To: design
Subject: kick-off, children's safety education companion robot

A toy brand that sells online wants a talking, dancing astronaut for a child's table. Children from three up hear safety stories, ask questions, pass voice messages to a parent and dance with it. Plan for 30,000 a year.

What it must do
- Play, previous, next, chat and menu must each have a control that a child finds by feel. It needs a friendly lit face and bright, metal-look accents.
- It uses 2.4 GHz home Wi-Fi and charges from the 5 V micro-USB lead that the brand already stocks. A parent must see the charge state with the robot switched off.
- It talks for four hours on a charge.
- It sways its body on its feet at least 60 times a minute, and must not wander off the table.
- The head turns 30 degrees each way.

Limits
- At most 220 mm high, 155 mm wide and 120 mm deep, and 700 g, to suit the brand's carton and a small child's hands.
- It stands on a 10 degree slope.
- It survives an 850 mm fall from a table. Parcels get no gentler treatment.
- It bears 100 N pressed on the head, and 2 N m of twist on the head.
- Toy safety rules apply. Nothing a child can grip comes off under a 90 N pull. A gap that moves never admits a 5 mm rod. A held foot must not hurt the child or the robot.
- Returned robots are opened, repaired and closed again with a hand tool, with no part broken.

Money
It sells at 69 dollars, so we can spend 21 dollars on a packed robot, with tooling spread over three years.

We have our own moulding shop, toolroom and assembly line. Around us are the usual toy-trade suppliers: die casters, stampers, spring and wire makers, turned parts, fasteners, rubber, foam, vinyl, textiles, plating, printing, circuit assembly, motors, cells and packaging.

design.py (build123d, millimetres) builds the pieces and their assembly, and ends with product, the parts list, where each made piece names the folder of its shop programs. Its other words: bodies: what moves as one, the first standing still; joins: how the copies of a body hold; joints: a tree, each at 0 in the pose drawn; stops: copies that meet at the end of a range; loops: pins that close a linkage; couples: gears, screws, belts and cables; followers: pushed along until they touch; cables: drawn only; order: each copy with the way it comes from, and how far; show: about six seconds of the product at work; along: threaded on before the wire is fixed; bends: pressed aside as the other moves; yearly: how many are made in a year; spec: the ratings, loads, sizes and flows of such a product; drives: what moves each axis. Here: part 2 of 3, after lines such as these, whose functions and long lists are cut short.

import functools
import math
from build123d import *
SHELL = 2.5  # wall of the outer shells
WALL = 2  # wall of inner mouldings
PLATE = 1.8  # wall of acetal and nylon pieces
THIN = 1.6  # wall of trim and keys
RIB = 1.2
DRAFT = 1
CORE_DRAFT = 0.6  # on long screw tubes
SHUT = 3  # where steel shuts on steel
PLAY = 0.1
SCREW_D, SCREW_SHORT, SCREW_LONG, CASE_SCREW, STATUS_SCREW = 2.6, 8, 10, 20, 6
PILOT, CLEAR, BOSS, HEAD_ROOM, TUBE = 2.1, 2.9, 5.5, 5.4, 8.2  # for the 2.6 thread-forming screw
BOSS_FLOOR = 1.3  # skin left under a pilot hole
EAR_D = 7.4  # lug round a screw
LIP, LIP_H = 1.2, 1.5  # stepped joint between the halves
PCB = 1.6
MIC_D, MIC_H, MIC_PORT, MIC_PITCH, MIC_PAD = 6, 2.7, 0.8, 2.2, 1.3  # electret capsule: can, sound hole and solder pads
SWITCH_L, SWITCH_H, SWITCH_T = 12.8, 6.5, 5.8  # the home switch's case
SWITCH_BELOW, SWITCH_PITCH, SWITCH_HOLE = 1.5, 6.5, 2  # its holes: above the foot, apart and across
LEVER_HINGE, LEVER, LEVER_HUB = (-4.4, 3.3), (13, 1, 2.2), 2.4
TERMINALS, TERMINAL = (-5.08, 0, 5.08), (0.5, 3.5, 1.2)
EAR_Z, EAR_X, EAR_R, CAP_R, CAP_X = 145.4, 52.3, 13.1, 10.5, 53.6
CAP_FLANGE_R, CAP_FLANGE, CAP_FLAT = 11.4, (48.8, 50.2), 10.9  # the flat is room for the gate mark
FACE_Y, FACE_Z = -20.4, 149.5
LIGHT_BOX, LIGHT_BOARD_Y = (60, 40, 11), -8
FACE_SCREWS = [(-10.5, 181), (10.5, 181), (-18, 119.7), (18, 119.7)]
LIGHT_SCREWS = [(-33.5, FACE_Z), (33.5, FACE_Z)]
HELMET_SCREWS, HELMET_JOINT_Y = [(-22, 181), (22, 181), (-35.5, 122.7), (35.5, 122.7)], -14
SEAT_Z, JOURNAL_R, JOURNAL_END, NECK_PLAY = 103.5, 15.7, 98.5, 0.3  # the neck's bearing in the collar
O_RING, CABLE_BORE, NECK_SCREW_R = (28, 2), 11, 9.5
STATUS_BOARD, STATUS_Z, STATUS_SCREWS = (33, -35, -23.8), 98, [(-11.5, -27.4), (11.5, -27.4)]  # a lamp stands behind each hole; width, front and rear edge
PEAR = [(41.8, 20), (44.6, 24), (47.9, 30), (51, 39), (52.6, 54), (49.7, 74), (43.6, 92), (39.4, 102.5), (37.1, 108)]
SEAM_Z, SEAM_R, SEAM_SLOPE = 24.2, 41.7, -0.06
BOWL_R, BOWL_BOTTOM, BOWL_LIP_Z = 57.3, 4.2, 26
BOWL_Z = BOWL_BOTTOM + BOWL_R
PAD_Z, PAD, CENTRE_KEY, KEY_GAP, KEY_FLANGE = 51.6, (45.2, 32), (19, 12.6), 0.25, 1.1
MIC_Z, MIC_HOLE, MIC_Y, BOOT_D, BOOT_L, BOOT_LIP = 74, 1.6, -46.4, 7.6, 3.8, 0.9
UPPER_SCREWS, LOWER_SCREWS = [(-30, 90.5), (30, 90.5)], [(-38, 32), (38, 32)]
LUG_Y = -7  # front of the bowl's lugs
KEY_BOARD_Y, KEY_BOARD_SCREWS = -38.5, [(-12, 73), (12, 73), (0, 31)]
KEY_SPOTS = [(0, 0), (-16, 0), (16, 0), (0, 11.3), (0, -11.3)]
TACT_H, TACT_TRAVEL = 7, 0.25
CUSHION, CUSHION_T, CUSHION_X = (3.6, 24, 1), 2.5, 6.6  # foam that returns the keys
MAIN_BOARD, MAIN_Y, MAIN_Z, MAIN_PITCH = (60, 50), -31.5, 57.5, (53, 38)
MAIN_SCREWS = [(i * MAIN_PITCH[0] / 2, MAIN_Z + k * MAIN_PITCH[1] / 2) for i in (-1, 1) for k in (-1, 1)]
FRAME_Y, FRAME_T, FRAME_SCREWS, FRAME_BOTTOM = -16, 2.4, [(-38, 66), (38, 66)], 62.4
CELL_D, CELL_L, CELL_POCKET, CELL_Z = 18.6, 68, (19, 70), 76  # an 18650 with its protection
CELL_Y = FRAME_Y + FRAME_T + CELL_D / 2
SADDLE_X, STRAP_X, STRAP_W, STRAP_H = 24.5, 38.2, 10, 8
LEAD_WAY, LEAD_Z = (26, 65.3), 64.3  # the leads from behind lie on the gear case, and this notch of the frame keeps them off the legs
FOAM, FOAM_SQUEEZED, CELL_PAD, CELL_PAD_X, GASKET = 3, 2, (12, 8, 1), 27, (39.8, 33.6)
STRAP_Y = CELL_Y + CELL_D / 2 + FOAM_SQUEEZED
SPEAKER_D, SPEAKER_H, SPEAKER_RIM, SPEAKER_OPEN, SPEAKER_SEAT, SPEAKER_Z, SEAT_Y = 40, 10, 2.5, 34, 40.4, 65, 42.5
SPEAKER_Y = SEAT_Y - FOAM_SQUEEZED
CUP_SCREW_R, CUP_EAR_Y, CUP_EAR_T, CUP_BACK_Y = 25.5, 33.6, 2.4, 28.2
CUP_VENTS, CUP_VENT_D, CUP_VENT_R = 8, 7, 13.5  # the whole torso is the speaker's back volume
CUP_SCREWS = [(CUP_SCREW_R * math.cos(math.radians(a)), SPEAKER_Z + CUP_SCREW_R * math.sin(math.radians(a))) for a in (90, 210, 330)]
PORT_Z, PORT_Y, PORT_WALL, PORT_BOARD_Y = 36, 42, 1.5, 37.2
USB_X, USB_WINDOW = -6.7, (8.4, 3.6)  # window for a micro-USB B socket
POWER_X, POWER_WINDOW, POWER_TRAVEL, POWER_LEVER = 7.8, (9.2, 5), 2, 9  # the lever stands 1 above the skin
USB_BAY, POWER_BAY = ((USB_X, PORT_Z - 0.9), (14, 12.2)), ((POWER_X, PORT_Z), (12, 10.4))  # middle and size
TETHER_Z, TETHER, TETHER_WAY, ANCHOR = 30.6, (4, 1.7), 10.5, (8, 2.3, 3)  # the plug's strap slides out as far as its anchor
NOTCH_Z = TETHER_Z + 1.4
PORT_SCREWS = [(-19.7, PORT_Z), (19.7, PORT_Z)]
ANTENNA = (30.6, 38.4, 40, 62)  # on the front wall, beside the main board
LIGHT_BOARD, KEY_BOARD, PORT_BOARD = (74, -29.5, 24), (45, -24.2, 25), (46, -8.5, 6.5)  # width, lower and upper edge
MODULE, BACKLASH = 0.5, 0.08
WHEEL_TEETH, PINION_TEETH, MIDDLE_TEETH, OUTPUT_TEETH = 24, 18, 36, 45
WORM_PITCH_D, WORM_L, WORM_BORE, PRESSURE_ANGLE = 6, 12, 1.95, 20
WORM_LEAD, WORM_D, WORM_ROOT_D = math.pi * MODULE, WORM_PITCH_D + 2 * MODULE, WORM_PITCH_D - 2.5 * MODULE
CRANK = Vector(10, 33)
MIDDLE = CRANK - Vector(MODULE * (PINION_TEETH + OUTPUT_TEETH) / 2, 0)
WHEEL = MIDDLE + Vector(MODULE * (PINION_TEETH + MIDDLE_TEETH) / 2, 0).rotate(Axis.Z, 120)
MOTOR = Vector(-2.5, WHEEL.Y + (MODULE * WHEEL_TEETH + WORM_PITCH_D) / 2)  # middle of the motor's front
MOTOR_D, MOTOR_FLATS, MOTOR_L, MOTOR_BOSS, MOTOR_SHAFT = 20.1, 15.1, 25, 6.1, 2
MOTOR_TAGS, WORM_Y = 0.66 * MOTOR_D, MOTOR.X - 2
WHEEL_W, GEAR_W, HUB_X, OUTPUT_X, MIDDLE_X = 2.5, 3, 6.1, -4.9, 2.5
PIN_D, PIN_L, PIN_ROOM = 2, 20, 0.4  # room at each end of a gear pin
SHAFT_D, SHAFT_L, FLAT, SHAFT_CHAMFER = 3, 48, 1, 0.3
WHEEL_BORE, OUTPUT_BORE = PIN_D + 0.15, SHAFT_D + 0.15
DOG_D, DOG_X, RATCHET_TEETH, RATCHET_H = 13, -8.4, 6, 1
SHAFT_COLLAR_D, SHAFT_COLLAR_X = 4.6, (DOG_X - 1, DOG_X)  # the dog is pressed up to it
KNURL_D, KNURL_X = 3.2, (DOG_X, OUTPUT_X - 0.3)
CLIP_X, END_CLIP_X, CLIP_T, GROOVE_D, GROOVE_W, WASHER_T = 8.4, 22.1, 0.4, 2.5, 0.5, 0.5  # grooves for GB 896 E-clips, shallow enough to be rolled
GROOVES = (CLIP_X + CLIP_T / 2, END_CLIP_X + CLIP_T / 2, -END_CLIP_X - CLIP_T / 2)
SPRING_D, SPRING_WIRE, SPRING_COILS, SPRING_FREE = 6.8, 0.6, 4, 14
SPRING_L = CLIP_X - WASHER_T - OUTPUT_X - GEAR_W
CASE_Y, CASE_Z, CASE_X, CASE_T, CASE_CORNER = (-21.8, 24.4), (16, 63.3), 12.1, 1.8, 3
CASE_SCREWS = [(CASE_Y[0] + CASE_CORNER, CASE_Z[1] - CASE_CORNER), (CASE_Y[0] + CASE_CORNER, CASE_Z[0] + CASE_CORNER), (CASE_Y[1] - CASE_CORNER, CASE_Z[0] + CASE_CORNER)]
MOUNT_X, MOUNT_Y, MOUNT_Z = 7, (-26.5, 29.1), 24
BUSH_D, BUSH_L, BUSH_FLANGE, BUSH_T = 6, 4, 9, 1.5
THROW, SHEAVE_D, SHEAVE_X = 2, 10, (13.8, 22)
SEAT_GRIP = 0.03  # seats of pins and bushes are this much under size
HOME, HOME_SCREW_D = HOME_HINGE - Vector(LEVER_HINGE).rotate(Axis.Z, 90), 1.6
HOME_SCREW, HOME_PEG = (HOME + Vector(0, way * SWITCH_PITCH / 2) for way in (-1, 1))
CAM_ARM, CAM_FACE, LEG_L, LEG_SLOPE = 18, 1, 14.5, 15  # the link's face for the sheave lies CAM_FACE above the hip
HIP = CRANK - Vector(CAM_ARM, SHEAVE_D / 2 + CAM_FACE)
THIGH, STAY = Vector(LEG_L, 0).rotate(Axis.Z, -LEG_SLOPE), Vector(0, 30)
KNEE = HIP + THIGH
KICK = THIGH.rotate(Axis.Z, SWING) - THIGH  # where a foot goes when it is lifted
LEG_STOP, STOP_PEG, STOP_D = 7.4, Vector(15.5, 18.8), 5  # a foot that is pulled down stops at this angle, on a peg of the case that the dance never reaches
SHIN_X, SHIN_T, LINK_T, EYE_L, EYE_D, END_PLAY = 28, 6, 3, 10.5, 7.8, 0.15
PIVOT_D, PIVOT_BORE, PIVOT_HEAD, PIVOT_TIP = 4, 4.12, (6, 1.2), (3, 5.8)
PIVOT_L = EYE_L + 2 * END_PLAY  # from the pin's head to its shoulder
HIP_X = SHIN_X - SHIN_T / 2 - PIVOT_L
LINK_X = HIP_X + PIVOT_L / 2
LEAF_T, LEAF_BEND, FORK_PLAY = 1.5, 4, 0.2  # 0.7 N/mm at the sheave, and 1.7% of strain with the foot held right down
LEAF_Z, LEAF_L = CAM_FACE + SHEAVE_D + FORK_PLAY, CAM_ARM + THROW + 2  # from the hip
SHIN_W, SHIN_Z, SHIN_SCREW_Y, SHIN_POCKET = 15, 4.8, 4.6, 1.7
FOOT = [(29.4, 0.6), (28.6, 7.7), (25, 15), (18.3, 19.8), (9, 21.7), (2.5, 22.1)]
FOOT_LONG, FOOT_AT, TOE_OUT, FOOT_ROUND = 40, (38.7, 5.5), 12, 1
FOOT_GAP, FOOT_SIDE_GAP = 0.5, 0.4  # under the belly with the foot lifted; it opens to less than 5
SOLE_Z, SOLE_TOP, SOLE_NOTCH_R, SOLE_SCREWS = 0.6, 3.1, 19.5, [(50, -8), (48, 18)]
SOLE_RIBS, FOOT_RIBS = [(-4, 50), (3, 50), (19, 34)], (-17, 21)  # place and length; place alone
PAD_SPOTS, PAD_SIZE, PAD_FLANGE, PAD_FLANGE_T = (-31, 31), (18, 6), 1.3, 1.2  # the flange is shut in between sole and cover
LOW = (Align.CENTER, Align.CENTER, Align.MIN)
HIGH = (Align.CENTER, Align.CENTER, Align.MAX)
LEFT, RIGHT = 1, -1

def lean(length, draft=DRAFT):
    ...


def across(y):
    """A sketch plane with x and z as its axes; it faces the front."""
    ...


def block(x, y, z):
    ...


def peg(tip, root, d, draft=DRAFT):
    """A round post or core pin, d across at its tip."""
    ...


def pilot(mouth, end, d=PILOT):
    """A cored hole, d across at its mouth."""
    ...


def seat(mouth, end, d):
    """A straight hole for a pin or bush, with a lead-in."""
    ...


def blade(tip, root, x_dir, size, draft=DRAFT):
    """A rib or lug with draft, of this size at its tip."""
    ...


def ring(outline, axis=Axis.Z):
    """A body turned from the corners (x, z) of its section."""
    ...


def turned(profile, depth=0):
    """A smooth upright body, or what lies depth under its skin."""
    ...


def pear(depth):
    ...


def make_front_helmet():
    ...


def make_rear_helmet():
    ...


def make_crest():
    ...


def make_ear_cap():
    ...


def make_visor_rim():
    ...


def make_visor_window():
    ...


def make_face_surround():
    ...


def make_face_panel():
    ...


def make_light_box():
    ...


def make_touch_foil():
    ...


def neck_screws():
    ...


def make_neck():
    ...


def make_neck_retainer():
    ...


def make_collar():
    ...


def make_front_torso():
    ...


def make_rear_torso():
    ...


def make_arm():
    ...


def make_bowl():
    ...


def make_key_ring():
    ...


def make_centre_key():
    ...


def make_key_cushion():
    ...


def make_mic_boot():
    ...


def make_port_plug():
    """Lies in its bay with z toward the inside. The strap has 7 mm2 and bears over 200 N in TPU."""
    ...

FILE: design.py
def make_frame():
    back, (pocket_d, pocket_l) = FRAME_Y + FRAME_T, CELL_POCKET
    (upper_x, upper_z), top = UPPER_SCREWS[1], CELL_Z + pocket_d / 2 + THIN
    way_x, way_z = LEAD_WAY[0] / 2, LEAD_WAY[1]
    with BuildPart() as frame:
        with BuildSketch(across(back)):
            with BuildLine():
                Polyline((0, way_z), (way_x, way_z), (way_x + 3, FRAME_BOTTOM), (STRAP_X + 3.3, FRAME_BOTTOM),
                         (STRAP_X + 3.3, CELL_Z + 2), (36, CELL_Z + 5), (upper_x + 3.6, upper_z + 3.6), (upper_x - 3.6, upper_z + 3.6), (upper_x - 6, top + 0.8), (0, top + 0.8))
                mirror(about=Plane.YZ)
            make_face()
            fillet(vertices().filter_by(lambda v: abs(v.X) > 1), 1.5)
            with Locations(*FRAME_SCREWS, *UPPER_SCREWS):
                Circle(CLEAR / 2, mode=Mode.SUBTRACT)
            with Locations((-15, CELL_Z), (0, CELL_Z), (15, CELL_Z)):
                RectangleRounded(9, 14, 2, mode=Mode.SUBTRACT)
        extrude(amount=FRAME_T)
        add([blade((x, CELL_Y - 1, CELL_Z), (x, back, CELL_Z), (1, 0, 0), (THIN, 2 * (top - CELL_Z))) for x in (-SADDLE_X, SADDLE_X)])
        add([blade((0, back + 5, z), (0, back, z), (1, 0, 0), (2 * SADDLE_X, THIN - 0.2)) for z in (way_z + 1, top - 0.5)])  # flanges between the saddles
        add(peg((-30, back + pocket_d / 2, CELL_Z), (30, back + pocket_d / 2, CELL_Z), pocket_d - 0.02, 0), mode=Mode.SUBTRACT)
        for hand in (LEFT, RIGHT):  # end walls of the cradle with a rib that meets the cell, and posts for the strap
            x, rib_x = hand * STRAP_X, hand * (CELL_L / 2 + 1)
            add(blade((rib_x, CELL_Y, CELL_Z), (rib_x, back, CELL_Z), (1, 0, 0), (1.6, RIB), CORE_DRAFT))
            add(blade((hand * (pocket_l / 2 + 1.1), CELL_Y + 2, CELL_Z), (hand * (pocket_l / 2 + 1.1), back, CELL_Z), (1, 0, 0), (1.8, 7)))
            add(peg((x, STRAP_Y, CELL_Z), (x, back, CELL_Z), BOSS, CORE_DRAFT))
            add([pilot((x, STRAP_Y, CELL_Z), (x, STRAP_Y - SCREW_SHORT, CELL_Z)), peg((x, STRAP_Y - SCREW_LONG, CELL_Z), (x, FRAME_Y, CELL_Z), 2.8)], mode=Mode.SUBTRACT)
    return frame.part


def make_cell_strap():
    with BuildPart() as strap:
        with BuildSketch():
            RectangleRounded(2 * STRAP_X + EAR_D, STRAP_W + 0.4, 2)
            with GridLocations(2 * STRAP_X, 0, 2, 1):
                Circle(CLEAR / 2, mode=Mode.SUBTRACT)
        extrude(amount=WALL)
        with GridLocations(0, STRAP_W - 1.4, 1, 2):  # flanges
            add(blade((0, 0, STRAP_H), (0, 0, WALL), (1, 0, 0), (2 * STRAP_X + 3, 1.4)))
    return strap.part


def make_cell_pad():
    with BuildPart() as pad:
        with BuildSketch():
            RectangleRounded(*CELL_PAD)
        extrude(amount=FOAM)
    return pad.part


def make_speaker_gasket():
    with BuildPart() as gasket:
        with BuildSketch():
            Circle(GASKET[0] / 2)
            Circle(GASKET[1] / 2, mode=Mode.SUBTRACT)
        extrude(amount=FOAM)
    return gasket.part


def make_speaker_cup():
    """Stands on its back, with z toward the grille."""
    step, ear, top = SPEAKER_Y - SPEAKER_RIM - CUP_BACK_Y, CUP_EAR_Y - CUP_BACK_Y, SEAT_Y - CUP_BACK_Y
    rim, room = SPEAKER_SEAT / 2, SPEAKER_D / 2 - 1.6
    spots = [(-x, z - SPEAKER_Z) for x, z in CUP_SCREWS]
    with BuildPart() as cup:
        add(ring([(0, 0), (room + 1.3, 0), (room + THIN, ear - CUP_EAR_T), (rim + THIN + 0.1, ear - CUP_EAR_T), (rim + THIN + 0.1, ear), (rim + THIN - 0.1, top), (rim + 0.1, top), (rim, step),
                  (room, step), (room - 0.2, THIN), (0, THIN)]))
        with BuildSketch(Plane.XY.offset(ear)):
            for x, y in spots:
                SlotCenterPoint((x * 0.9, y * 0.9), (x, y), EAR_D - 1)
            Circle(rim + 0.5, mode=Mode.SUBTRACT)
            with Locations(*spots):
                Circle(CLEAR / 2, mode=Mode.SUBTRACT)
        extrude(amount=-CUP_EAR_T)
        with Locations((0, 0, THIN)), PolarLocations(CUP_VENT_R, CUP_VENTS):
            Hole(CUP_VENT_D / 2)
    return cup.part


def make_antenna():
    x0, x1, z0, z1 = ANTENNA
    with BuildPart() as antenna:
        add(block((x0, x1), (-50, -20), (z0, z1)) & pear(SHELL + 0.02))
        add(pear(SHELL + 0.27), mode=Mode.SUBTRACT)
    return antenna.part


# Dance drive: these pieces lie with their z along the robot's x, and their x and y along its y and z

def gear_outline(teeth):
    """Involute teeth; one stands on the x axis."""
    pitch = MODULE * teeth / 2
    base, tip, root = pitch * math.cos(math.radians(PRESSURE_ANGLE)), pitch + MODULE, pitch - 1.25 * MODULE
    involute = lambda r: math.tan(math.acos(base / r)) - math.acos(base / r)
    spread = lambda r: math.degrees((math.pi * MODULE / 2 - BACKLASH) / (2 * pitch) + involute(pitch) - involute(max(r, base)))
    at = lambda r, angle: Vector(r, 0).rotate(Axis.Z, angle)
    edges, step = [], 360 / teeth
    for k in range(teeth):
        up, down = ([at(r, k * step + way * spread(r)) for r in (root, pitch, tip)] for way in (-1, 1))
        edges += [Edge.make_three_point_arc(*up), Edge.make_line(up[2], down[2]), Edge.make_three_point_arc(*down[::-1]), Edge.make_line(down[0], at(root, (k + 1) * step - spread(root)))]
    return Face(Wire(edges))


def worm_gap(d):
    """The width of the worm's groove at that diameter, with room for the wheel's straight teeth."""
    return WORM_LEAD / 2 + BACKLASH + (d - WORM_PITCH_D) * math.tan(math.radians(PRESSURE_ANGLE))


def make_worm():
    corners = [(d / 2, 0, way * worm_gap(d) / 2) for d, way in ((WORM_ROOT_D, -1), (WORM_D + 0.2, -1), (WORM_D + 0.2, 1), (WORM_ROOT_D, 1))]
    groove = Solid.sweep(Face(Wire.make_polygon(corners)), Wire([Edge.make_helix(WORM_LEAD, WORM_LEAD, WORM_ROOT_D / 2)]), is_frenet=True)
    with BuildPart() as worm:
        Cylinder(WORM_D / 2, WORM_L, align=LOW, rotation=(0, 0, 45))
        for k in range(-1, int(WORM_L / WORM_LEAD) + 2):
            add(Pos(0, 0, k * WORM_LEAD) * groove, mode=Mode.SUBTRACT)
        Hole(WORM_BORE / 2)
    return worm.part


def make_worm_wheel():
    with BuildPart() as gear:
        extrude(gear_outline(WHEEL_TEETH), WHEEL_W / 2, both=True)
        extrude(Pos(0, 0, WHEEL_W / 2) * gear_outline(PINION_TEETH), HUB_X - 0.3 - WHEEL_W / 2)
        add([peg((0, 0, -HUB_X), (0, 0, 0), 4.4), peg((0, 0, HUB_X), (0, 0, 0), 4.4)])
        Hole(WHEEL_BORE / 2)
    return gear.part


def make_middle_gear():
    with BuildPart() as gear:
        extrude(Pos(0, 0, MIDDLE_X) * gear_outline(MIDDLE_TEETH), GEAR_W)
        extrude(Pos(0, 0, MIDDLE_X) * gear_outline(PINION_TEETH), OUTPUT_X - 0.3 - MIDDLE_X)
        add([peg((0, 0, -HUB_X), (0, 0, 0), 4.4), peg((0, 0, HUB_X), (0, 0, 0), 4.4)])
        Hole(WHEEL_BORE / 2)
    return gear.part


def ratchet(more):
    """The clutch's ridges with flanks of 45 degrees, standing on z = 0."""
    flank = [(-RATCHET_H - 0.3 - more, 0), (RATCHET_H + 0.3 + more, 0), (0.3, RATCHET_H + more), (-0.3, RATCHET_H + more)]
    ridge = Solid.extrude(Face(Wire.make_polygon([(3.4 - 4 * more, y, z) for y, z in flank])), (2.7 + 8 * more, 0, 0))
    return [ridge.rotate(Axis.Z, 360 * k / RATCHET_TEETH) for k in range(RATCHET_TEETH)]


def make_output_gear():
    with BuildPart() as gear:
        extrude(gear_outline(OUTPUT_TEETH), GEAR_W)
        add(peg((0, 0, GEAR_W + 3), (0, 0, GEAR_W), 5))
        add(ratchet(0.04), mode=Mode.SUBTRACT)
        Hole(OUTPUT_BORE / 2)
    return gear.part


def make_clutch_dog():
    with BuildPart() as dog:
        Cylinder(DOG_D / 2, PLATE, align=HIGH)
        add(peg((0, 0, DOG_X - OUTPUT_X), (0, 0, -1), 6.4))
        add(ratchet(0))
        Hole(SHAFT_D / 2 + 0.04)
        chamfer(dog.edges().filter_by(GeomType.CIRCLE).group_by(SortBy.RADIUS)[0].sort_by(Axis.Z)[0], 0.3)
    return dog.part


def make_clutch_spring():
    with BuildPart() as spring:
        Cylinder(SPRING_D / 2, SPRING_L, align=LOW)
        Hole(SPRING_D / 2 - SPRING_WIRE)
    return spring.part


def shaft_section():
    """As headed: pointed ends, the collar, and the seat that is knurled."""
    r, end, (behind, face) = SHAFT_D / 2, SHAFT_L / 2, SHAFT_COLLAR_X
    return [(0, -end), (r - SHAFT_CHAMFER, -end), (r, SHAFT_CHAMFER - end), (r, behind), (SHAFT_COLLAR_D / 2, behind), (SHAFT_COLLAR_D / 2, face), (KNURL_D / 2, face),
            (KNURL_D / 2, KNURL_X[1] - 0.3), (r, KNURL_X[1]), (r, end - SHAFT_CHAMFER), (r - SHAFT_CHAMFER, end), (0, end)]


def make_output_shaft():
    """Both flats lie on one side; each eccentric sits between its flat's shoulder and a clip."""
    with BuildPart() as shaft:
        with BuildSketch(Plane.XZ):
            Polygon(*shaft_section(), align=None)
        revolve(axis=Axis.Z)
        with Locations(*[(0, 0, x) for x in GROOVES]):
            add(ring([(GROOVE_D / 2, -GROOVE_W / 2), (2, -GROOVE_W / 2), (2, GROOVE_W / 2), (GROOVE_D / 2, GROOVE_W / 2)]), mode=Mode.SUBTRACT)
        for hand in (LEFT, RIGHT):
            add(block((-2, 2), (FLAT, 2), (hand * SHEAVE_X[0], hand * SHAFT_L)), mode=Mode.SUBTRACT)
    return shaft.part


def make_eccentric():
    """Its throw is parallel to the flat, so the two point opposite ways when they go on from opposite ends."""
    width = SHEAVE_X[1] - SHEAVE_X[0]
    more = lean(width / 2, CORE_DRAFT)
    with BuildPart() as eccentric:
        with Locations((THROW, 0)):
            Cone(SHEAVE_D / 2 + more, SHEAVE_D / 2 - more, width, align=LOW)
        with BuildSketch():
            Circle(SHAFT_D / 2 - 0.02)
            with Locations((0, FLAT - 0.02)):
                Rectangle(4, 2, align=(Align.CENTER, Align.MIN), mode=Mode.SUBTRACT)
        extrude(amount=width, mode=Mode.SUBTRACT)
        with Locations((THROW, 0)), PolarLocations(2.7, 3, start_angle=-80, angular_range=240):  # cored out
            add(peg((0, 0, THIN), (0, 0, width), 2), mode=Mode.SUBTRACT)
    return eccentric.part


def motor_window(hand):
    """For the motor's tail and tags."""
    return blade((CASE_Y[1], MOTOR.Y, hand * 8), (CASE_Y[1], MOTOR.Y, 0), (1, 0, 0), (6, MOTOR_BOSS + PLAY - 2 * lean(8, SHUT)), SHUT)


def case_half(hand):
    """Lies on its parting face; the right half reaches to -z."""
    (y0, y1), (z0, z1) = CASE_Y, CASE_Z
    wall, outer = hand * (CASE_X - CASE_T), hand * CASE_X
    at = lambda spot, x: (spot[0], spot[1], x) if isinstance(spot, tuple) else (spot.X, spot.Y, x)
    with BuildPart(mode=Mode.PRIVATE) as case:
        with BuildSketch():
            with Locations(((y0 + y1) / 2, (z0 + z1) / 2)):
                RectangleRounded(y1 - y0, z1 - z0, CASE_CORNER)
        extrude(amount=outer, taper=CORE_DRAFT)
        with BuildSketch():
            with Locations(((y0 + y1) / 2, (z0 + z1) / 2)):
                RectangleRounded(y1 - y0 - 2 * CASE_T, z1 - z0 - 2 * CASE_T, CASE_CORNER - CASE_T)
        extrude(amount=wall, taper=CORE_DRAFT, mode=Mode.SUBTRACT)
        add([peg(at(spot, 0), at(spot, wall), BOSS - 0.1, CORE_DRAFT) for spot in CASE_SCREWS])
        add([peg(at(spot, hand * (HUB_X + 0.2)), at(spot, wall), BOSS) for spot in (WHEEL, MIDDLE)])
        add(peg(at(CRANK, hand * (CASE_X + BUSH_T - BUSH_L)), at(CRANK, wall), BUSH_FLANGE))
        for hip in (HIP, HIP + STAY):
            add([peg(at(hip, hand * HIP_X), at(hip, outer), EYE_D + 0.4), peg(at(hip, hand * (HUB_X + 0.4)), at(hip, wall), EYE_D + 0.4)])
        corner = HIP + STAY + Vector(0.4, 2.6)  # the upper boss is tied to the wall and the bulkhead
        add(blade(at(corner, hand * (HUB_X + 0.4)), at(corner, wall), (1, 0, 0), (EYE_D + 1.3, 5.2)))
        stop_x = hand * (LINK_X + LINK_T / 2)
        add(peg(at(STOP_PEG, stop_x), at(STOP_PEG, outer), STOP_D - 0.06, CORE_DRAFT))
        add(pilot(at(STOP_PEG, stop_x), at(STOP_PEG, hand * (HIP_X + 1))), mode=Mode.SUBTRACT)
        add(blade((MOTOR.X - 0.85, MOTOR.Y + 1.7, 0), (MOTOR.X - 0.85, MOTOR.Y + 1.7, wall), (1, 0, 0), (1.5, 13.4), CORE_DRAFT))  # bulkhead before the motor
        for y in MOUNT_Y:  # feet with open slots
            inward = math.copysign(0.8, -y)
            add(blade((y + inward, MOUNT_Z + 1.1, hand * (CASE_X - 1)), (y + inward, MOUNT_Z + 1.1, 0), (1, 0, 0), (9, 2.1), CORE_DRAFT))
            add([peg((y, MOUNT_Z - 1, hand * MOUNT_X), (y, MOUNT_Z + 4, hand * MOUNT_X), CLEAR, 0),
                 blade((y, MOUNT_Z + 1, hand * MOUNT_X), (y, MOUNT_Z + 1, outer), (1, 0, 0), (CLEAR - 0.01, 5))], mode=Mode.SUBTRACT)
        if hand == LEFT:  # the home switch sits on a peg and a screw
            add([peg(at(HOME_SCREW, wall - 3.8), at(HOME_SCREW, wall), 3.6), peg(at(HOME_PEG, outer + 3), at(HOME_PEG, outer), SWITCH_HOLE - PLAY, 0)])
            add(pilot(at(HOME_SCREW, outer), at(HOME_SCREW, wall - 3), 1.3), mode=Mode.SUBTRACT)
            add([peg(at(spot, HUB_X + 0.7), at(spot, HUB_X), 3.4) for spot in (WHEEL, MIDDLE)], mode=Mode.SUBTRACT)  # room for the gears' gate marks
        add([pilot(at(spot, 0), at(spot, outer), CLEAR + 0.2 if hand == LEFT else PILOT) for spot in CASE_SCREWS], mode=Mode.SUBTRACT)
        add([seat(at(spot, hand * (HUB_X + 0.2)), at(spot, hand * (PIN_L / 2 + PIN_ROOM)), PIN_D - 0.01) for spot in (WHEEL, MIDDLE)], mode=Mode.SUBTRACT)
        add([seat(at(spot, hand * HIP_X), at(spot, hand * (HIP_X - PIVOT_TIP[1] - 0.5)), PIVOT_TIP[0] - SEAT_GRIP) for spot in (HIP, HIP + STAY)], mode=Mode.SUBTRACT)
        add(peg(at(CRANK, 0), at(CRANK, outer), BUSH_D - SEAT_GRIP, 0), mode=Mode.SUBTRACT)
        add(peg((MOTOR.X - 3, MOTOR.Y, 0), (MOTOR.X + 1, MOTOR.Y, 0), MOTOR_BOSS + PLAY, 0), mode=Mode.SUBTRACT)
        add(motor_window(hand), mode=Mode.SUBTRACT)
    return case.part


def make_left_gear_case():
    return case_half(LEFT)


def make_right_gear_case():
    return case_half(RIGHT)


def leg_bar():
    """The bar from hip to knee, with its two hubs."""
    with BuildPart(mode=Mode.PRIVATE) as bar:
        with BuildSketch():
            SlotCenterPoint(THIGH / 2, THIGH, EYE_D)
        extrude(amount=LINK_T / 2, both=True)
        with Locations((0, 0), THIGH):
            add([peg((0, 0, way * EYE_L / 2), (0, 0, 0), EYE_D - 0.4, CORE_DRAFT) for way in (1, -1)])
    return bar.part


def make_leg_link():
    """The sheave runs between its flat back and its leaf; its tail meets the stop peg."""
    tail = (STOP_PEG - HIP).rotate(Axis.Z, LEG_STOP) + Vector(0, STOP_D / 2)
    with BuildPart() as link:
        add(leg_bar())
        with BuildSketch():
            Polygon(THIGH * 0.6, THIGH + Vector(2, -2), tail - Vector(3, 0), tail + Vector(1.5, 0), (tail.X + 1.5, CAM_FACE), (0.6 * LEG_L, CAM_FACE), align=None)
        extrude(amount=LINK_T / 2, both=True)
        with BuildSketch():
            with BuildLine():
                FilletPolyline((0, 0), (0, LEAF_Z + LEAF_T / 2), (LEAF_L, LEAF_Z + LEAF_T / 2), radius=LEAF_BEND)
                offset(amount=LEAF_T / 2)
            make_face()
        extrude(amount=LINK_T / 2, both=True)
        fillet(link.edges().filter_by(Axis.Z).sort_by_distance((0, EYE_D / 2, 0))[:2], 1)  # the leaf's root
        with Locations((0, 0), THIGH):
            Cylinder(PIVOT_BORE / 2, EYE_L, mode=Mode.SUBTRACT)
    return link.part


def make_leg_stay():
    with BuildPart() as stay:
        add(leg_bar())
        with Locations((0, 0), THIGH):
            Cylinder(PIVOT_BORE / 2, EYE_L, mode=Mode.SUBTRACT)
    return stay.part


def leg_pin_section():
    (head_d, head_h), (tip_d, tip_l), r = PIVOT_HEAD, PIVOT_TIP, PIVOT_D / 2
    end = -PIVOT_L - tip_l
    return [(0, end), (tip_d / 2 - 0.3, end), (tip_d / 2, end + 0.5), (tip_d / 2, -PIVOT_L), (r, -PIVOT_L), (r, 0), (head_d / 2, 0), (head_d / 2, head_h - 0.3), (head_d / 2 - 0.3, head_h), (0, head_h)]


def make_leg_pin():
    """Plain under the head, where the hub runs; the knurled tip is pressed in up to the shoulder, which sets the end play."""
    with BuildPart() as pin:
        with BuildSketch(Plane.XZ):
            Polygon(*leg_pin_section(), align=None)
        revolve(axis=Axis.Z)
    return pin.part


def shin_pilots():
    return [pilot((KNEE.X + y, SHIN_Z, 0), (KNEE.X + y, SHIN_Z + SCREW_SHORT - 0.5, 0)) for y in (-SHIN_SCREW_Y, SHIN_SCREW_Y)]


def make_shin():
    side, top, ankle, eye = SHIN_W / 2, KNEE.Y + STAY.Y, SHIN_Z + SCREW_SHORT + 1, EYE_D / 2 + 0.6
    lower = [(1.8, SHIN_Z + THIN), (1.8, ankle), (side - THIN, ankle), (side - THIN, KNEE.Y - eye)]
    upper = [(side - THIN - 0.5, KNEE.Y + eye), (eye - THIN + 0.4, top - eye)]
    with BuildPart() as shin:
        with BuildSketch(Pos(KNEE.X, 0)):
            Polygon((-side, SHIN_Z), (side, SHIN_Z), (side, KNEE.Y), (eye, top), (-eye, top), (-side, KNEE.Y), align=None)
            with Locations((0, top)):
                Circle(eye)
        extrude(amount=SHIN_T / 2, both=True)
        for way in (1, -1):  # pockets leave a web and a rim
            with BuildSketch(Pos(KNEE.X, 0, way * (SHIN_T / 2 - SHIN_POCKET))):
                for corners in (lower, upper):
                    Polygon(*corners, *[(-y, z) for y, z in corners[::-1]], align=None)
            extrude(amount=way * SHIN_POCKET, mode=Mode.SUBTRACT)
        with Locations(KNEE, KNEE + STAY):
            Cylinder((PIVOT_TIP[0] - SEAT_GRIP) / 2, SHIN_T, mode=Mode.SUBTRACT)
        add(shin_pilots(), mode=Mode.SUBTRACT)
    return shin.part


# Feet: the right one mirrors the left

def foot_place():
    return Location(FOOT_AT, TOE_OUT)


def dome(depth):
    """The foot's swelling, longer than wide and turned out at the toe."""
    profile = [(FOOT[0][0], -2)] + FOOT[1:]
    stretch = (FOOT_LONG - depth) / (FOOT[0][0] - depth)
    body = turned(profile, depth).rotate(Axis.Z, -90).transform_geometry(Matrix([[1, 0, 0, 0], [0, stretch, 0, 0], [0, 0, 1, 0], [0, 0, 0, 1]]))
    return body.moved(foot_place())


def belly_room(depth):
    """The room that bowl and torso take when the foot is lifted."""
    grow = FOOT_GAP + depth
    with BuildPart(mode=Mode.PRIVATE) as room:
        with BuildSketch(Plane.XZ):
            with BuildLine():
                arc = CenterArc((0, BOWL_Z), BOWL_R + grow, -90, 38)
                Polyline(arc @ 1, (PEAR[1][0] + grow * 0.8, SEAM_Z - grow * 0.55), (PEAR[2][0] + grow, PEAR[2][1] - grow * 0.5), (0, PEAR[2][1]), arc @ 0)
            make_face()
        revolve(axis=Axis.Z)
    return Pos(FOOT_SIDE_GAP, -KICK.X, -KICK.Y) * room.part.rotate(Axis.Z, 180)


def make_left_foot():
    with BuildPart() as foot:
        add(dome(0))
        split(bisect_by=Plane.XY.offset(SOLE_Z))
        fillet(foot.faces().sort_by(Axis.Z)[0].edges(), FOOT_ROUND)
        add(belly_room(0), mode=Mode.SUBTRACT)
        add((dome(SHELL) - belly_room(THIN)) - peg((FOOT_SIDE_GAP, -KICK.X, -5), (FOOT_SIDE_GAP, -KICK.X, 20), 2 * SOLE_NOTCH_R - 0.4, 0), mode=Mode.SUBTRACT)
        add([(blade((0, y, 8), (0, y, 25), (1, 0, 0), (70, 1.1)).moved(foot_place()) & dome(LIP)) - belly_room(THIN / 2) for y in FOOT_RIBS])
        backs = [blade((0, y, SOLE_TOP + PAD_FLANGE_T - PLAY), (0, y, 25), (1, 0, 0), (70, 1.4)) for y in PAD_SPOTS]  # they press the pads' flanges on the sole
        add([(rib.moved(foot_place()) & dome(LIP)) - belly_room(THIN / 2) for rib in backs])
        add([peg((x, y, SHIN_Z), (x, y, 30), BOSS) & dome(LIP) for x, y in SOLE_SCREWS])
        add([pilot((x, y, SHIN_Z), (x, y, 30)) & dome(BOSS_FLOOR) for x, y in SOLE_SCREWS], mode=Mode.SUBTRACT)
        with Locations((SHIN_X, KNEE.X, SOLE_TOP)):
            Box(SHIN_T + 0.3, SHIN_W + 0.3, 17, align=LOW, mode=Mode.SUBTRACT)
    return foot.part


def make_right_foot():
    return mirror(make_left_foot(), Plane.YZ)


def sole_wells():
    return SOLE_SCREWS + [(SHIN_X, KNEE.X - SHIN_SCREW_Y), (SHIN_X, KNEE.X + SHIN_SCREW_Y)]


def make_left_sole():
    with BuildPart() as sole:
        with BuildSketch(Plane.XY.offset(SOLE_Z)):
            with Locations(foot_place()):
                Ellipse(FOOT[0][0] - SHELL - 0.3, FOOT_LONG - SHELL - 0.3)
            with Locations((FOOT_SIDE_GAP, -KICK.X)):
                Circle(SOLE_NOTCH_R, mode=Mode.SUBTRACT)
        extrude(amount=SOLE_TOP - SOLE_Z)
        add([peg((x, y, SHIN_Z), (x, y, SOLE_TOP), TUBE - 0.3) for x, y in sole_wells()])
        add([blade((x, 0, SOLE_TOP + 4), (x, 0, SOLE_TOP), (1, 0, 0), (1.4, long)).moved(foot_place()) for x, long in SOLE_RIBS])
        add([peg((x, y, SHIN_Z - THIN), (x, y, 0), HEAD_ROOM) for x, y in sole_wells()] + [peg((x, y, 0), (x, y, SHIN_Z), CLEAR, 0) for x, y in sole_wells()], mode=Mode.SUBTRACT)
        with BuildSketch(Plane.XY.offset(SOLE_Z)):
            with Locations(foot_place()), Locations(*[(0, y) for y in PAD_SPOTS]):
                SlotOverall(PAD_SIZE[0] + 0.2, PAD_SIZE[1] + 0.2)
        extrude(amount=SOLE_TOP - SOLE_Z, mode=Mode.SUBTRACT)
    return sole.part


def make_right_sole():
    return mirror(make_left_sole(), Plane.YZ)


def make_sole_pad():
    """It drops through the sole from above."""
    with BuildPart() as pad:
        with BuildSketch(Plane.XY.offset(SOLE_TOP)):
            SlotOverall(*PAD_SIZE)
        extrude(amount=-SOLE_TOP, taper=DRAFT)
        with BuildSketch(Plane.XY.offset(SOLE_TOP)):
            SlotOverall(*(size + 2 * PAD_FLANGE for size in PAD_SIZE))
        extrude(amount=PAD_FLANGE_T)
    return pad.part


# Circuit boards, with their parts on top

def bare_board(width, low, high, corners, holes):
    with BuildPart(mode=Mode.PRIVATE) as board:
        with BuildSketch():
            Polygon(*board_corners(width, low, high, corners), align=None)
            with Locations(*holes):
                Circle(CLEAR / 2, mode=Mode.SUBTRACT)
        extrude(amount=PCB)
    return board.part


def board_corners(width, low, high, corners):
    """The outline of a board whose lower and upper corners are cut off."""
    x, (below, above) = width / 2, corners
    return [(-x, low + below), (below - x, low), (x - below, low), (x, low + below), (x, high - above), (x - above, high), (above - x, high), (-x, high - above)]


BOARDS = {
    "main": (MAIN_BOARD[0], -MAIN_BOARD[1] / 2, MAIN_BOARD[1] / 2, (1, 1), [(-x, z - MAIN_Z) for x, z in MAIN_SCREWS]),
    "key": (*KEY_BOARD, (8, 3), [(x, z - PAD_Z) for x, z in KEY_BOARD_SCREWS]),
    "light": (*LIGHT_BOARD, (12, 8), [(x, z - FACE_Z) for x, z in LIGHT_SCREWS]),
    "port": (*PORT_BOARD, (1.5, 1), [(-x, z - PORT_Z) for x, z in PORT_SCREWS]),
    "status": (*STATUS_BOARD, (8, 1), STATUS_SCREWS),
}
PORT_NOTCH = [(way * (ANCHOR[0] / 2 + 0.5) - USB_X, v) for way, v in ((1, PORT_BOARD[1]), (1, NOTCH_Z - PORT_Z), (-1, NOTCH_Z - PORT_Z), (-1, PORT_BOARD[1]))]  # the plug's anchor slides through it
POWER_PINS = [(-2, 0.9), (0, 0.9), (2, 0.9), (-4.1, 1.5), (4.1, 1.5)]  # place and hole of the slide switch's pins and legs


def make_main_board():
    return bare_board(*BOARDS["main"])


def make_key_board():
    return bare_board(*BOARDS["key"])


def make_light_board():
    return bare_board(*BOARDS["light"])


def make_status_board():
    return bare_board(*BOARDS["status"])


def make_port_board():
    with BuildPart() as board:
        add(bare_board(*BOARDS["port"]))
        for x, d in POWER_PINS:
            with Locations((x - POWER_X, 0, PCB)):
                Hole(d / 2)
        with BuildSketch():
            Polygon(*PORT_NOTCH, align=None)
        extrude(amount=PCB, mode=Mode.SUBTRACT)
    return board.part


# Bought parts

def make_screw(d, length):
    head, high = round(1.9 * d, 1), 0.83 * d
    with BuildPart() as screw:
        add(ring([(0, -length), (0.1 * d, -length), (d / 2, 0.8 * d - length), (d / 2, 0), (head / 2, 0), (head / 2, 0.48 * d), (0.64 * d, high), (0, high)]))
        with Locations((0, 0, high)):
            for angle in (0, 90):
                Box(d, 0.2 * d, 0.4 * d, rotation=(0, 0, angle), align=HIGH, mode=Mode.SUBTRACT)
    return screw.part


def make_gear_pin():
    with BuildPart() as pin:
        Cylinder(PIN_D / 2, PIN_L, align=LOW)
        chamfer(pin.edges().filter_by(GeomType.CIRCLE), 0.2)
    return pin.part


def make_bush():
    with BuildPart() as bush:
        Cylinder(BUSH_D / 2, BUSH_L - BUSH_T, align=HIGH)
        Cylinder(BUSH_FLANGE / 2, BUSH_T, align=LOW)
        Hole(SHAFT_D / 2 + 0.015)
        rims = bush.edges().filter_by(GeomType.CIRCLE).group_by(Axis.Z)
        chamfer(rims[0] + rims[-1], 0.2)
    return bush.part


def make_washer():
    with BuildPart() as washer:
        Cylinder(3.5, WASHER_T, align=LOW)
        Hole(1.6)
    return washer.part


def make_clip():
    with BuildPart() as clip:
        with BuildSketch():
            Circle(3)
            Circle(GROOVE_D / 2, mode=Mode.SUBTRACT)
            Polygon((0, -1.1), (0.6, -1.1), (4, -1.9), (4, 1.9), (0.6, 1.1), (0, 1.1), align=None, mode=Mode.SUBTRACT)
        extrude(amount=CLIP_T)
    return clip.part


def make_friction_ring():
    with BuildPart() as o_ring:
        Torus((O_RING[0] + O_RING[1]) / 2, O_RING[1] / 2)
    return o_ring.part


def make_motor():
    cap, tags = 5, 3
    with BuildPart() as motor:
        for top, less, length in ((0, 0, MOTOR_L - cap), (cap - MOTOR_L, 1, cap)):  # can and end cap
            with BuildSketch(Plane.XY.offset(top)):
                Circle((MOTOR_D - less) / 2)
                Rectangle(MOTOR_D + 1, MOTOR_FLATS - less, mode=Mode.INTERSECT)
            extrude(amount=-length)
        Cylinder(MOTOR_BOSS / 2, 1.6, align=LOW)
        Cylinder(MOTOR_SHAFT / 2 + 0.02, 5.2, mode=Mode.SUBTRACT)
        with Locations((0, 0, -MOTOR_L)):
            Cylinder(MOTOR_BOSS / 2, tags / 2, align=HIGH)
            with GridLocations(MOTOR_TAGS, 0, 2, 1):
                Box(0.4, 2, tags, align=HIGH)
    return motor.part


def make_motor_shaft():
    with BuildPart() as shaft:
        with Locations((0, 0, -2.5)):
            Cylinder(MOTOR_SHAFT / 2, 11.5, align=LOW)
        chamfer(shaft.edges().group_by(Axis.Z)[-1], 0.2)
    return shaft.part


def make_capacitor():
    """Its leads are bent out to the motor's tags."""
    with BuildPart() as capacitor:
        Cylinder(2, 2.2, align=LOW)
        fillet(capacitor.edges().filter_by(GeomType.CIRCLE), 0.4)
        with Locations((0, 0, 0.5)):
            Cylinder(0.25, MOTOR_TAGS - 0.4, rotation=(0, 90, 0))
    return capacitor.part

def make_home_switch():
    top = SWITCH_H - SWITCH_BELOW
    with BuildPart() as case:
        with Locations((0, top - SWITCH_H / 2, SWITCH_T / 2)):
            Box(SWITCH_L, SWITCH_H, SWITCH_T)
        chamfer(case.edges().filter_by(Axis.Z), 0.4)
        with Locations((-SWITCH_PITCH / 2, 0, SWITCH_T / 2), (SWITCH_PITCH / 2, 0, SWITCH_T / 2)):
            Cylinder(SWITCH_HOLE / 2, SWITCH_T, mode=Mode.SUBTRACT)
        with Locations((*LEVER_HINGE, SWITCH_T / 2)):  # seat of the lever's hub, and its slot
            Cylinder(LEVER_HUB / 2 + 0.05, LEVER[2] + 1.6, mode=Mode.SUBTRACT)
            Box(LEVER_HUB + 0.9, SWITCH_H, LEVER[2] + 0.2, align=(Align.CENTER, Align.MIN, Align.CENTER), mode=Mode.SUBTRACT)
        with BuildSketch(Plane.XY.offset(SWITCH_T - 0.8)):
            with Locations((0, top - SWITCH_H / 2)):
                Rectangle(SWITCH_L, SWITCH_H)
                Rectangle(SWITCH_L - 0.4, SWITCH_H - 0.4, mode=Mode.SUBTRACT)
        extrude(amount=0.15, mode=Mode.SUBTRACT)  # joint of case and cover
    return case.part


def make_home_switch_lever():
    with BuildPart() as lever:
        with Locations((*LEVER_HINGE, SWITCH_T / 2)):
            Cylinder(LEVER_HUB / 2, LEVER[2] + 1.4)
            with Locations((0, LEVER[0] / 2)):
                Box(*LEVER, rotation=(0, 0, 90))
    return lever.part


def make_home_switch_terminals():
    with BuildPart() as tabs:
        with Locations(*[(x, -SWITCH_BELOW - TERMINAL[1] / 2, SWITCH_T / 2) for x in TERMINALS]):
            Box(*TERMINAL)
    return tabs.part


def make_key_switch():
    with BuildPart() as body:
        Box(6, 6, 3.5, align=LOW)
        with GridLocations(7.5, 4.5, 2, 2):
            Box(1.5, 0.7, 0.3, align=LOW)  # terminals
        with Locations((0, 0, 2.7 - TACT_TRAVEL)):
            Cylinder(1.8, 2, align=LOW, mode=Mode.SUBTRACT)
    return body.part


def make_key_button():
    with BuildPart() as button:
        with Locations((0, 0, 2.7)):
            Cylinder(1.75, TACT_H - 2.7, align=LOW)
    return button.part


def make_power_switch():
    with BuildPart() as body:
        Box(8.6, 4.4, 4.5, align=LOW)
        with Locations((0, 0, 3.5)):
            Box(2 + POWER_TRAVEL, 1.7, 2, align=LOW, mode=Mode.SUBTRACT)
        for x, d in POWER_PINS:
            with Locations((x, 0, 0)):
                Box(0.3, 0.7 * d, 3, align=HIGH)
    return body.part


def make_power_lever():
    with BuildPart() as lever:
        with Locations((-POWER_TRAVEL / 2, 0, 3.55)):
            Box(2, 1.5, POWER_LEVER + 0.95, align=LOW)
    return lever.part


def make_microphone():
    with BuildPart() as capsule:
        Cylinder(MIC_D / 2, MIC_H, align=LOW)
        fillet(capsule.edges().filter_by(GeomType.CIRCLE), 0.2)
        with Locations((0, 0, MIC_H)):
            Hole(MIC_PORT / 2, 0.5)
        with GridLocations(MIC_PITCH, 0, 2, 1):
            Cylinder(MIC_PAD / 2, 0.2, align=HIGH)
    return capsule.part


def make_speaker():
    rim, cone = SPEAKER_D / 2, SPEAKER_OPEN / 2
    with BuildPart() as speaker:
        add(ring([(0, -1.6), (5, -3.2), (cone - 2.5, -0.9), (cone - 1.2, -0.3), (cone, -0.9), (cone, 0), (rim, 0), (rim, -SPEAKER_RIM), (cone + 0.5, -SPEAKER_RIM), (13, -5.5), (11, -5.5),
                  (11, -SPEAKER_H), (0, -SPEAKER_H)]))
        with Locations((0, 14, -4.5)):
            Box(8, 3, 1.6, align=HIGH)  # terminal strip
    return speaker.part


def make_cell():
    with BuildPart() as cell:
        Cylinder(CELL_D / 2, CELL_L)
        fillet(cell.edges().filter_by(GeomType.CIRCLE), 0.8)
    return cell.part


def facing(origin, way, x_dir=(1, 0, 0)):
    """The place of a piece whose z points that way."""
    return Plane(origin, x_dir, way).location


def point(spot, x=0):
    return [x, spot.X, spot.Y]


def on_axis(spot, x=0, angle=0, hand=LEFT):
    """The place of a piece of the drive, on the axis at that y and z."""
    return facing((x, spot.X, spot.Y), (hand, 0, 0), (0, 1, 0)) * Rot(0, 0, angle)


FORE, AFT, UP, DOWN = (0, -1, 0), (0, 1, 0), (0, 0, 1), (0, 0, -1)
HANDS = (LEFT, RIGHT)
ORIGIN = Vector(0, 0)

if __name__ == "__main__":
    short, long, through = (make_screw(SCREW_D, length) for length in (SCREW_SHORT, SCREW_LONG, CASE_SCREW))
    arm, ear_cap, bush, gear_pin, leg_pin, clip = make_arm(), make_ear_cap(), make_bush(), make_gear_pin(), make_leg_pin(), make_clip()
    eccentric, link, stay, shin, sole_pad = make_eccentric(), make_leg_link(), make_leg_stay(), make_shin(), make_sole_pad()
    home_place = on_axis(HOME, CASE_X, 90)
    key_switch, key_button, cushion, cell_pad = make_key_switch(), make_key_button(), make_key_cushion(), make_cell_pad()
    key_places = [facing((x, KEY_BOARD_Y, PAD_Z + z), FORE) for x, z in KEY_SPOTS]
    power_place = facing((POWER_X, PORT_BOARD_Y, PORT_Z), AFT, (-1, 0, 0))
    motor_place = facing((0, MOTOR.X, MOTOR.Y), FORE)
    worm_angle = -360 * (WORM_Y - WHEEL.X) / WORM_LEAD
    pad_places = [Location((hand * FOOT_AT[0], FOOT_AT[1]), hand * TOE_OUT) * Pos(0, y) for hand in HANDS for y in PAD_SPOTS]
    hips = [on_axis(spot, hand * (HIP_X + PIVOT_L), hand=hand) for hand in HANDS for spot in (HIP, HIP + STAY)]
    knees = [on_axis(spot, hand * HIP_X, hand=-hand) for hand in HANDS for spot in (KNEE, KNEE + STAY)]
    assembly = Compound(children=[
        Location() * make_front_torso(),  # Front torso-1
        Location() * make_rear_torso(),  # Rear torso-1
        *[Rot(0, 0, angle) * arm for angle in (0, 180)],  # Arm
        Location() * make_collar(),  # Collar-1
        Location() * make_bowl(),  # Lower bowl-1
        Location() * make_key_ring(),  # Key ring-1
        Location() * make_centre_key(),  # Centre key-1
        facing((0, KEY_BOARD_Y + PCB, PAD_Z), FORE) * make_key_board(),  # Key board-1
        *[place * key_switch for place in key_places],  # Key switch
        *[place * key_button for place in key_places],  # Key switch button
        *[facing((hand * CUSHION_X, KEY_BOARD_Y, PAD_Z), FORE) * cushion for hand in HANDS],  # Key cushion
        *[facing((x, KEY_BOARD_Y + PCB, z), AFT) * short for x, z in KEY_BOARD_SCREWS],  # Key board screw
        facing((0, MIC_Y, MIC_Z), AFT) * make_mic_boot(),  # Microphone boot-1
        facing((0, MIC_Y + BOOT_LIP + MIC_H, MIC_Z), FORE) * make_microphone(),  # Microphone-1
        facing((0, MAIN_Y, MAIN_Z), AFT, (-1, 0, 0)) * make_main_board(),  # Main board-1
        *[facing((x, MAIN_Y + PCB, z), AFT) * short for x, z in MAIN_SCREWS],  # Main board screw
        Location() * make_frame(),  # Inner frame-1
        *[facing((x, FRAME_Y + FRAME_T, z), AFT) * short for x, z in FRAME_SCREWS],  # Frame screw
        on_axis(Vector(CELL_Y, CELL_Z)) * make_cell(),  # Cell-1
        facing((0, STRAP_Y, CELL_Z), AFT) * make_cell_strap(),  # Cell strap-1
        *[facing((hand * CELL_PAD_X, STRAP_Y, CELL_Z), FORE) * cell_pad for hand in HANDS],  # Cell pad
        *[facing((hand * STRAP_X, STRAP_Y + WALL, CELL_Z), AFT) * short for hand in HANDS],  # Strap screw
        facing((0, SPEAKER_Y, SPEAKER_Z), AFT) * make_speaker_gasket(),  # Speaker gasket-1
        facing((0, SPEAKER_Y, SPEAKER_Z), AFT, (-1, 0, 0)) * make_speaker(),  # Speaker-1
        facing((0, CUP_BACK_Y, SPEAKER_Z), AFT, (-1, 0, 0)) * make_speaker_cup(),  # Speaker cup-1
        *[facing((x, CUP_EAR_Y - CUP_EAR_T, z), FORE) * short for x, z in CUP_SCREWS],  # Cup screw
        facing((0, PORT_BOARD_Y - PCB, PORT_Z), AFT, (-1, 0, 0)) * make_port_board(),  # Port board-1
        power_place * make_power_switch(),  # Power switch-1
        power_place * make_power_lever(),  # Power switch lever-1
        *[facing((x, PORT_BOARD_Y - PCB, z), FORE) * short for x, z in PORT_SCREWS],  # Port board screw
        facing((USB_X, PORT_Y, USB_BAY[0][1]), FORE) * make_port_plug(),  # Port plug-1
        Location() * make_antenna(),  # Antenna-1
        *[facing((x, FRAME_Y + FRAME_T + WALL, z), AFT) * long for x, z in UPPER_SCREWS],  # Torso screw
        *[facing((x, LUG_Y + 2 * WALL, z), AFT) * long for x, z in LOWER_SCREWS],  # Torso screw
        Location() * make_front_helmet(),  # Front helmet-1
        Location() * make_rear_helmet(),  # Rear helmet-1
        Location() * make_crest(),  # Crest-1
        *[facing((hand * CAP_FLANGE[0], 0, EAR_Z), (hand, 0, 0), AFT) * ear_cap for hand in HANDS],  # Ear cap
        Location() * make_visor_rim(),  # Visor rim-1
        Location() * make_visor_window(),  # Visor window-1
        Location() * make_face_surround(),  # Face surround-1
        facing((0, FACE_Y, FACE_Z), AFT) * make_face_panel(),  # Face panel-1
        Location() * make_light_box(),  # Light box-1
        *[facing((x, FACE_Y + THIN, z), AFT) * long for x, z in FACE_SCREWS],  # Face screw
        facing((0, LIGHT_BOARD_Y + PCB, FACE_Z), FORE) * make_light_board(),  # Head board-1
        *[facing((x, LIGHT_BOARD_Y + PCB, z), AFT) * short for x, z in LIGHT_SCREWS],  # Head board screw
        Location() * make_touch_foil(),  # Touch electrode-1
        *[facing((x, HELMET_JOINT_Y + WALL, z), AFT) * short for x, z in HELMET_SCREWS],  # Helmet screw
        Pos(0, 0, STATUS_Z) * make_status_board(),  # Status board-1
        *[facing((x, y, STATUS_Z), DOWN) * make_screw(SCREW_D, STATUS_SCREW) for x, y in STATUS_SCREWS],  # Status board screw
        Location() * make_neck(),  # Neck-1
        Location() * make_neck_retainer(),  # Neck retainer-1
        Pos(0, 0, JOURNAL_END + 1.5) * make_friction_ring(),  # Neck friction ring-1
        *[Pos(0, 0, SEAT_Z - PLATE) * place * Rot(180, 0, 0) * short for place in neck_screws()],  # Neck screw
        on_axis(ORIGIN) * make_left_gear_case(),  # Left gear case-1
        on_axis(ORIGIN) * make_right_gear_case(),  # Right gear case-1
        *[on_axis(Vector(spot), CASE_X) * through for spot in CASE_SCREWS],  # Case screw
        *[Pos(hand * MOUNT_X, y, MOUNT_Z + 2.25) * short for hand in HANDS for y in MOUNT_Y],  # Drive screw
        motor_place * make_motor(),  # Motor-1
        motor_place * make_motor_shaft(),  # Motor shaft-1
        facing((0, CASE_Y[1] + 0.3, MOTOR.Y), AFT) * make_capacitor(),  # Motor capacitor-1
        facing((0, WORM_Y, MOTOR.Y), FORE, DOWN) * Rot(0, 0, worm_angle) * make_worm(),  # Worm-1
        on_axis(WHEEL, angle=30) * make_worm_wheel(),  # Worm wheel-1
        on_axis(MIDDLE) * make_middle_gear(),  # Middle gear-1
        *[on_axis(spot, -PIN_L / 2) * gear_pin for spot in (WHEEL, MIDDLE)],  # Gear pin
        on_axis(CRANK) * make_output_shaft(),  # Output shaft-1
        on_axis(CRANK, OUTPUT_X) * make_output_gear(),  # Output gear-1
        on_axis(CRANK, OUTPUT_X) * make_clutch_dog(),  # Clutch dog-1
        on_axis(CRANK, OUTPUT_X + GEAR_W) * make_clutch_spring(),  # Clutch spring-1
        on_axis(CRANK, CLIP_X - WASHER_T) * make_washer(),  # Clutch washer-1
        on_axis(CRANK, CLIP_X) * clip,  # Clutch clip-1
        *[on_axis(CRANK, hand * CASE_X, hand=hand) * bush for hand in HANDS],  # Bush
        *[on_axis(CRANK, hand * SHEAVE_X[0], angle, hand) * eccentric for hand, angle in zip(HANDS, (0, 180))],  # Eccentric
        *[on_axis(CRANK, hand * END_CLIP_X, hand * 90, hand) * clip for hand in HANDS],  # Eccentric clip
        home_place * make_home_switch(),  # Home switch-1
        home_place * make_home_switch_terminals(),  # Home switch terminals-1
        home_place * make_home_switch_lever(),  # Home switch lever-1
        on_axis(HOME_SCREW, CASE_X + SWITCH_T) * make_screw(HOME_SCREW_D, SCREW_LONG),  # Switch screw-1
        *[on_axis(HIP, hand * LINK_X) * link for hand in HANDS],  # Leg link
        *[on_axis(HIP + STAY, hand * LINK_X) * stay for hand in HANDS],  # Leg stay
        *[on_axis(ORIGIN, hand * SHIN_X) * shin for hand in HANDS],  # Shin
        *[place * leg_pin for place in hips + knees],  # Leg pin
        Location() * make_left_foot(),  # Left foot cover-1
        Location() * make_right_foot(),  # Right foot cover-1
        Location() * make_left_sole(),  # Left sole-1
        Location() * make_right_sole(),  # Right sole-1
        *[place * sole_pad for place in pad_places],  # Sole pad
        *[facing((hand * x, y, SHIN_Z - THIN), DOWN) * short for hand in HANDS for x, y in sole_wells()],  # Foot screw
    ])

YELLOW, SILVER = "#f4e51c plastic", "chrome"
MADE = {
    "Front torso": ("PC-ABS", YELLOW), "Rear torso": ("PC-ABS", YELLOW), "Arm": ("PC-ABS", YELLOW), "Lower bowl": ("PC-ABS", YELLOW), "Neck": ("PC-ABS", YELLOW),
    "Front helmet": ("PC-ABS", YELLOW), "Rear helmet": ("PC-ABS", YELLOW), "Left foot cover": ("PC-ABS", YELLOW), "Right foot cover": ("PC-ABS", YELLOW),
    "Left sole": ("ABS", YELLOW), "Right sole": ("ABS", YELLOW), "Key ring": ("ABS", YELLOW), "Centre key": ("ABS", YELLOW),
    "Collar": ("ABS", SILVER), "Crest": ("ABS", SILVER), "Ear cap": ("ABS", SILVER), "Visor rim": ("ABS", SILVER),
    "Visor window": ("PC", "clear"), "Face surround": ("ABS", "black plastic"), "Face panel": ("PC", "#fbf04a plastic"), "Light box": ("ABS", "white plastic"),
    "Neck retainer": ("acetal (POM)", "white plastic"), "Inner frame": ("ABS", "grey plastic"), "Cell strap": ("ABS", "grey plastic"), "Speaker cup": ("ABS", "black plastic"),
    "Cell pad": ("foam", "black foam"), "Key cushion": ("foam", "black foam"), "Speaker gasket": ("foam", "black foam"), "Microphone boot": ("silicone", "black rubber"),
    "Port plug": ("TPU", YELLOW), "Sole pad": ("TPE", "light grey rubber"),
    "Left gear case": ("PA6-GF30", "white plastic"), "Right gear case": ("PA6-GF30", "white plastic"), "Leg pin": ("cold-heading steel C10C", "nickel"),
    "Worm": ("acetal (POM)", "white plastic"), "Worm wheel": ("PA6", "#e8dfc4 plastic"), "Middle gear": ("acetal (POM)", "white plastic"), "Output gear": ("PA6", "#e8dfc4 plastic"),
    "Clutch dog": ("acetal (POM)", "white plastic"), "Clutch spring": ("spring steel", "steel"), "Output shaft": ("bolt steel 23MnB4", "nickel"),
    "Eccentric": ("PA6", "#e8dfc4 plastic"), "Leg link": ("acetal (POM)", "white plastic"), "Leg stay": ("acetal (POM)", "white plastic"), "Shin": ("PA6-GF30", YELLOW),
    "Main board": ("FR4", "green"), "Key board": ("FR4", "green"), "Head board": ("FR4", "white"), "Port board": ("FR4", "green"), "Status board": ("FR4", "green"),
}
SCREWS = {
    SCREW_SHORT: ["Key board screw", "Main board screw", "Frame screw", "Strap screw", "Cup screw", "Port board screw", "Head board screw", "Helmet screw", "Neck screw", "Drive screw", "Foot screw"],
    SCREW_LONG: ["Torso screw", "Face screw"],
    CASE_SCREW: ["Case screw"],
    STATUS_SCREW: ["Status board screw"],
}
DC_MOTOR = "small brushed DC motor 130, 3.7 V, 13000 rpm, with knurled shaft"
TACT_SWITCH = "tactile switch 6 x 6 x 7, surface mount, 1.6 N"
SLIDE_SWITCH = f"slide switch SPDT, 8.6 x 4.4, 2 mm travel, lever {POWER_LEVER}"
DETECTOR = "lever detector switch SPDT, 13 x 6, wiping contacts, 60 degrees of lever travel"
E_CLIP = {"bought": f"E-clip (retaining ring) GB 896, size {GROOVE_D}", "material": "spring steel", "finish": "blackened steel", "grams": 0.05, "flexible": True}
BOUGHT = {
    "Motor": {"bought": DC_MOTOR, "material": "steel", "finish": "zinc steel", "grams": 16.6},
    "Motor shaft": {"bought": DC_MOTOR, "material": "steel", "finish": "steel", "grams": 0.27},
    "Motor capacitor": {"bought": "ceramic capacitor 100 nF 50 V, leaded", "material": "ceramic", "finish": "orange plastic", "grams": 0.1},
    "Key switch": {"bought": TACT_SWITCH, "material": "pa6", "finish": "black plastic", "grams": 0.25},
    "Key switch button": {"bought": TACT_SWITCH, "material": "pom", "finish": "grey plastic", "grams": 0.06},
    "Power switch": {"bought": SLIDE_SWITCH, "material": "zinc steel", "finish": "zinc steel", "grams": 0.37},
    "Power switch lever": {"bought": SLIDE_SWITCH, "material": "pom", "finish": "black plastic", "grams": 0.04},
    "Home switch": {"bought": DETECTOR, "material": "pbt", "finish": "black plastic", "grams": 0.45},
    "Home switch lever": {"bought": DETECTOR, "material": "pom", "finish": "white plastic", "grams": 0.06},
    "Home switch terminals": {"bought": DETECTOR, "material": "brass", "finish": "silver-plated", "grams": 0.066},
    "Microphone": {"bought": "omnidirectional electret condenser microphone, can 6 across and 2.7 high, -42 dB", "material": "aluminium", "finish": "aluminium", "grams": 0.25},
    "Speaker": {"bought": "round loudspeaker 40 x 10, 4 ohm, 3 W", "material": "steel", "finish": "blackened steel", "grams": 24},
    "Cell": {"bought": "lithium-ion battery 18650, 3.7 V 2.6 Ah, with protection board, thermistor and lead", "material": "steel", "finish": "blue plastic", "grams": 49},
    "Antenna": {"bought": "self-adhesive flexible antenna 2.4 GHz, 22 x 11, with U.FL lead", "material": "polyimide", "finish": "black plastic", "grams": 0.6, "flexible": True},
    "Touch electrode": {"bought": "self-adhesive copper foil dot 7.4", "material": "copper", "finish": "copper", "grams": 0.05, "flexible": True},
    "Neck friction ring": {"bought": f"ORING {O_RING[0]}x{O_RING[1]}", "material": "silicone"},
    "Bush": {"bought": "flanged sintered bush 3 x 6 x 4, flange 9 x 1.5", "material": "sintered bronze SINT-A50, oil-soaked", "finish": "bronze, brass-coloured", "grams": 0.91},
    "Gear pin": {"bought": f"ISO2338 {PIN_D}x{PIN_L}"},
    "Clutch washer": {"bought": "ISO7089 M3"},
    "Clutch clip": E_CLIP,
    "Eccentric clip": E_CLIP,
    "Switch screw": {"bought": f"TAPPING {HOME_SCREW_D}x{SCREW_LONG}"},
    **{name: {"bought": f"TAPPING {SCREW_D}x{length}"} for length, names in SCREWS.items() for name in names},
}


def copies(name, *numbers):
    return [f"{name}-{n}" for n in numbers]


def ones(*names):
    return [f"{name}-1" for name in names]


def hinge(name, on, moves, at, axis=(1, 0, 0), **more):
    return {"name": name, "type": "hinge", "on": on, "moves": moves, "at": list(at), "axis": list(axis), **more}


def slide(name, moves, at, axis, span, on="torso", **more):
    return {"name": name, "type": "slide", "on": on, "moves": moves, "at": list(at), "axis": list(axis), "range": span, **more}


def put(names, way=None, travel=130):
    names = [names] if isinstance(names, str) else names
    return {"put": names, "from": list(way), "travel": travel} if way else {"put": names}


def group(name, *steps):
    return {"group": name, "steps": list(steps)}


def lead(d, colour, start, end, *points):
    """A cable that leaves its first point and meets its last in these directions; above the neck's seat it turns with the head."""
    spots = [Vector(p) for p in points]
    ways = [Vector(start), *((a - b).normalized() + (b - c).normalized() for a, b, c in zip(spots[2:], spots[1:], spots)), Vector(end)]
    return {"d": d, "finish": f"{colour} plastic", "through": [["head" if p.Z > SEAT_Z else "torso", [round(k, 1) for k in p], [round(k, 2) for k in way.normalized()]] for p, way in zip(spots, ways)]}


def cores(*colours):
    """The wires of a plug from pin 1 on, each with its place counted from the middle."""
    return [(n - (len(colours) - 1) / 2, colour) for n, colour in enumerate(colours)]
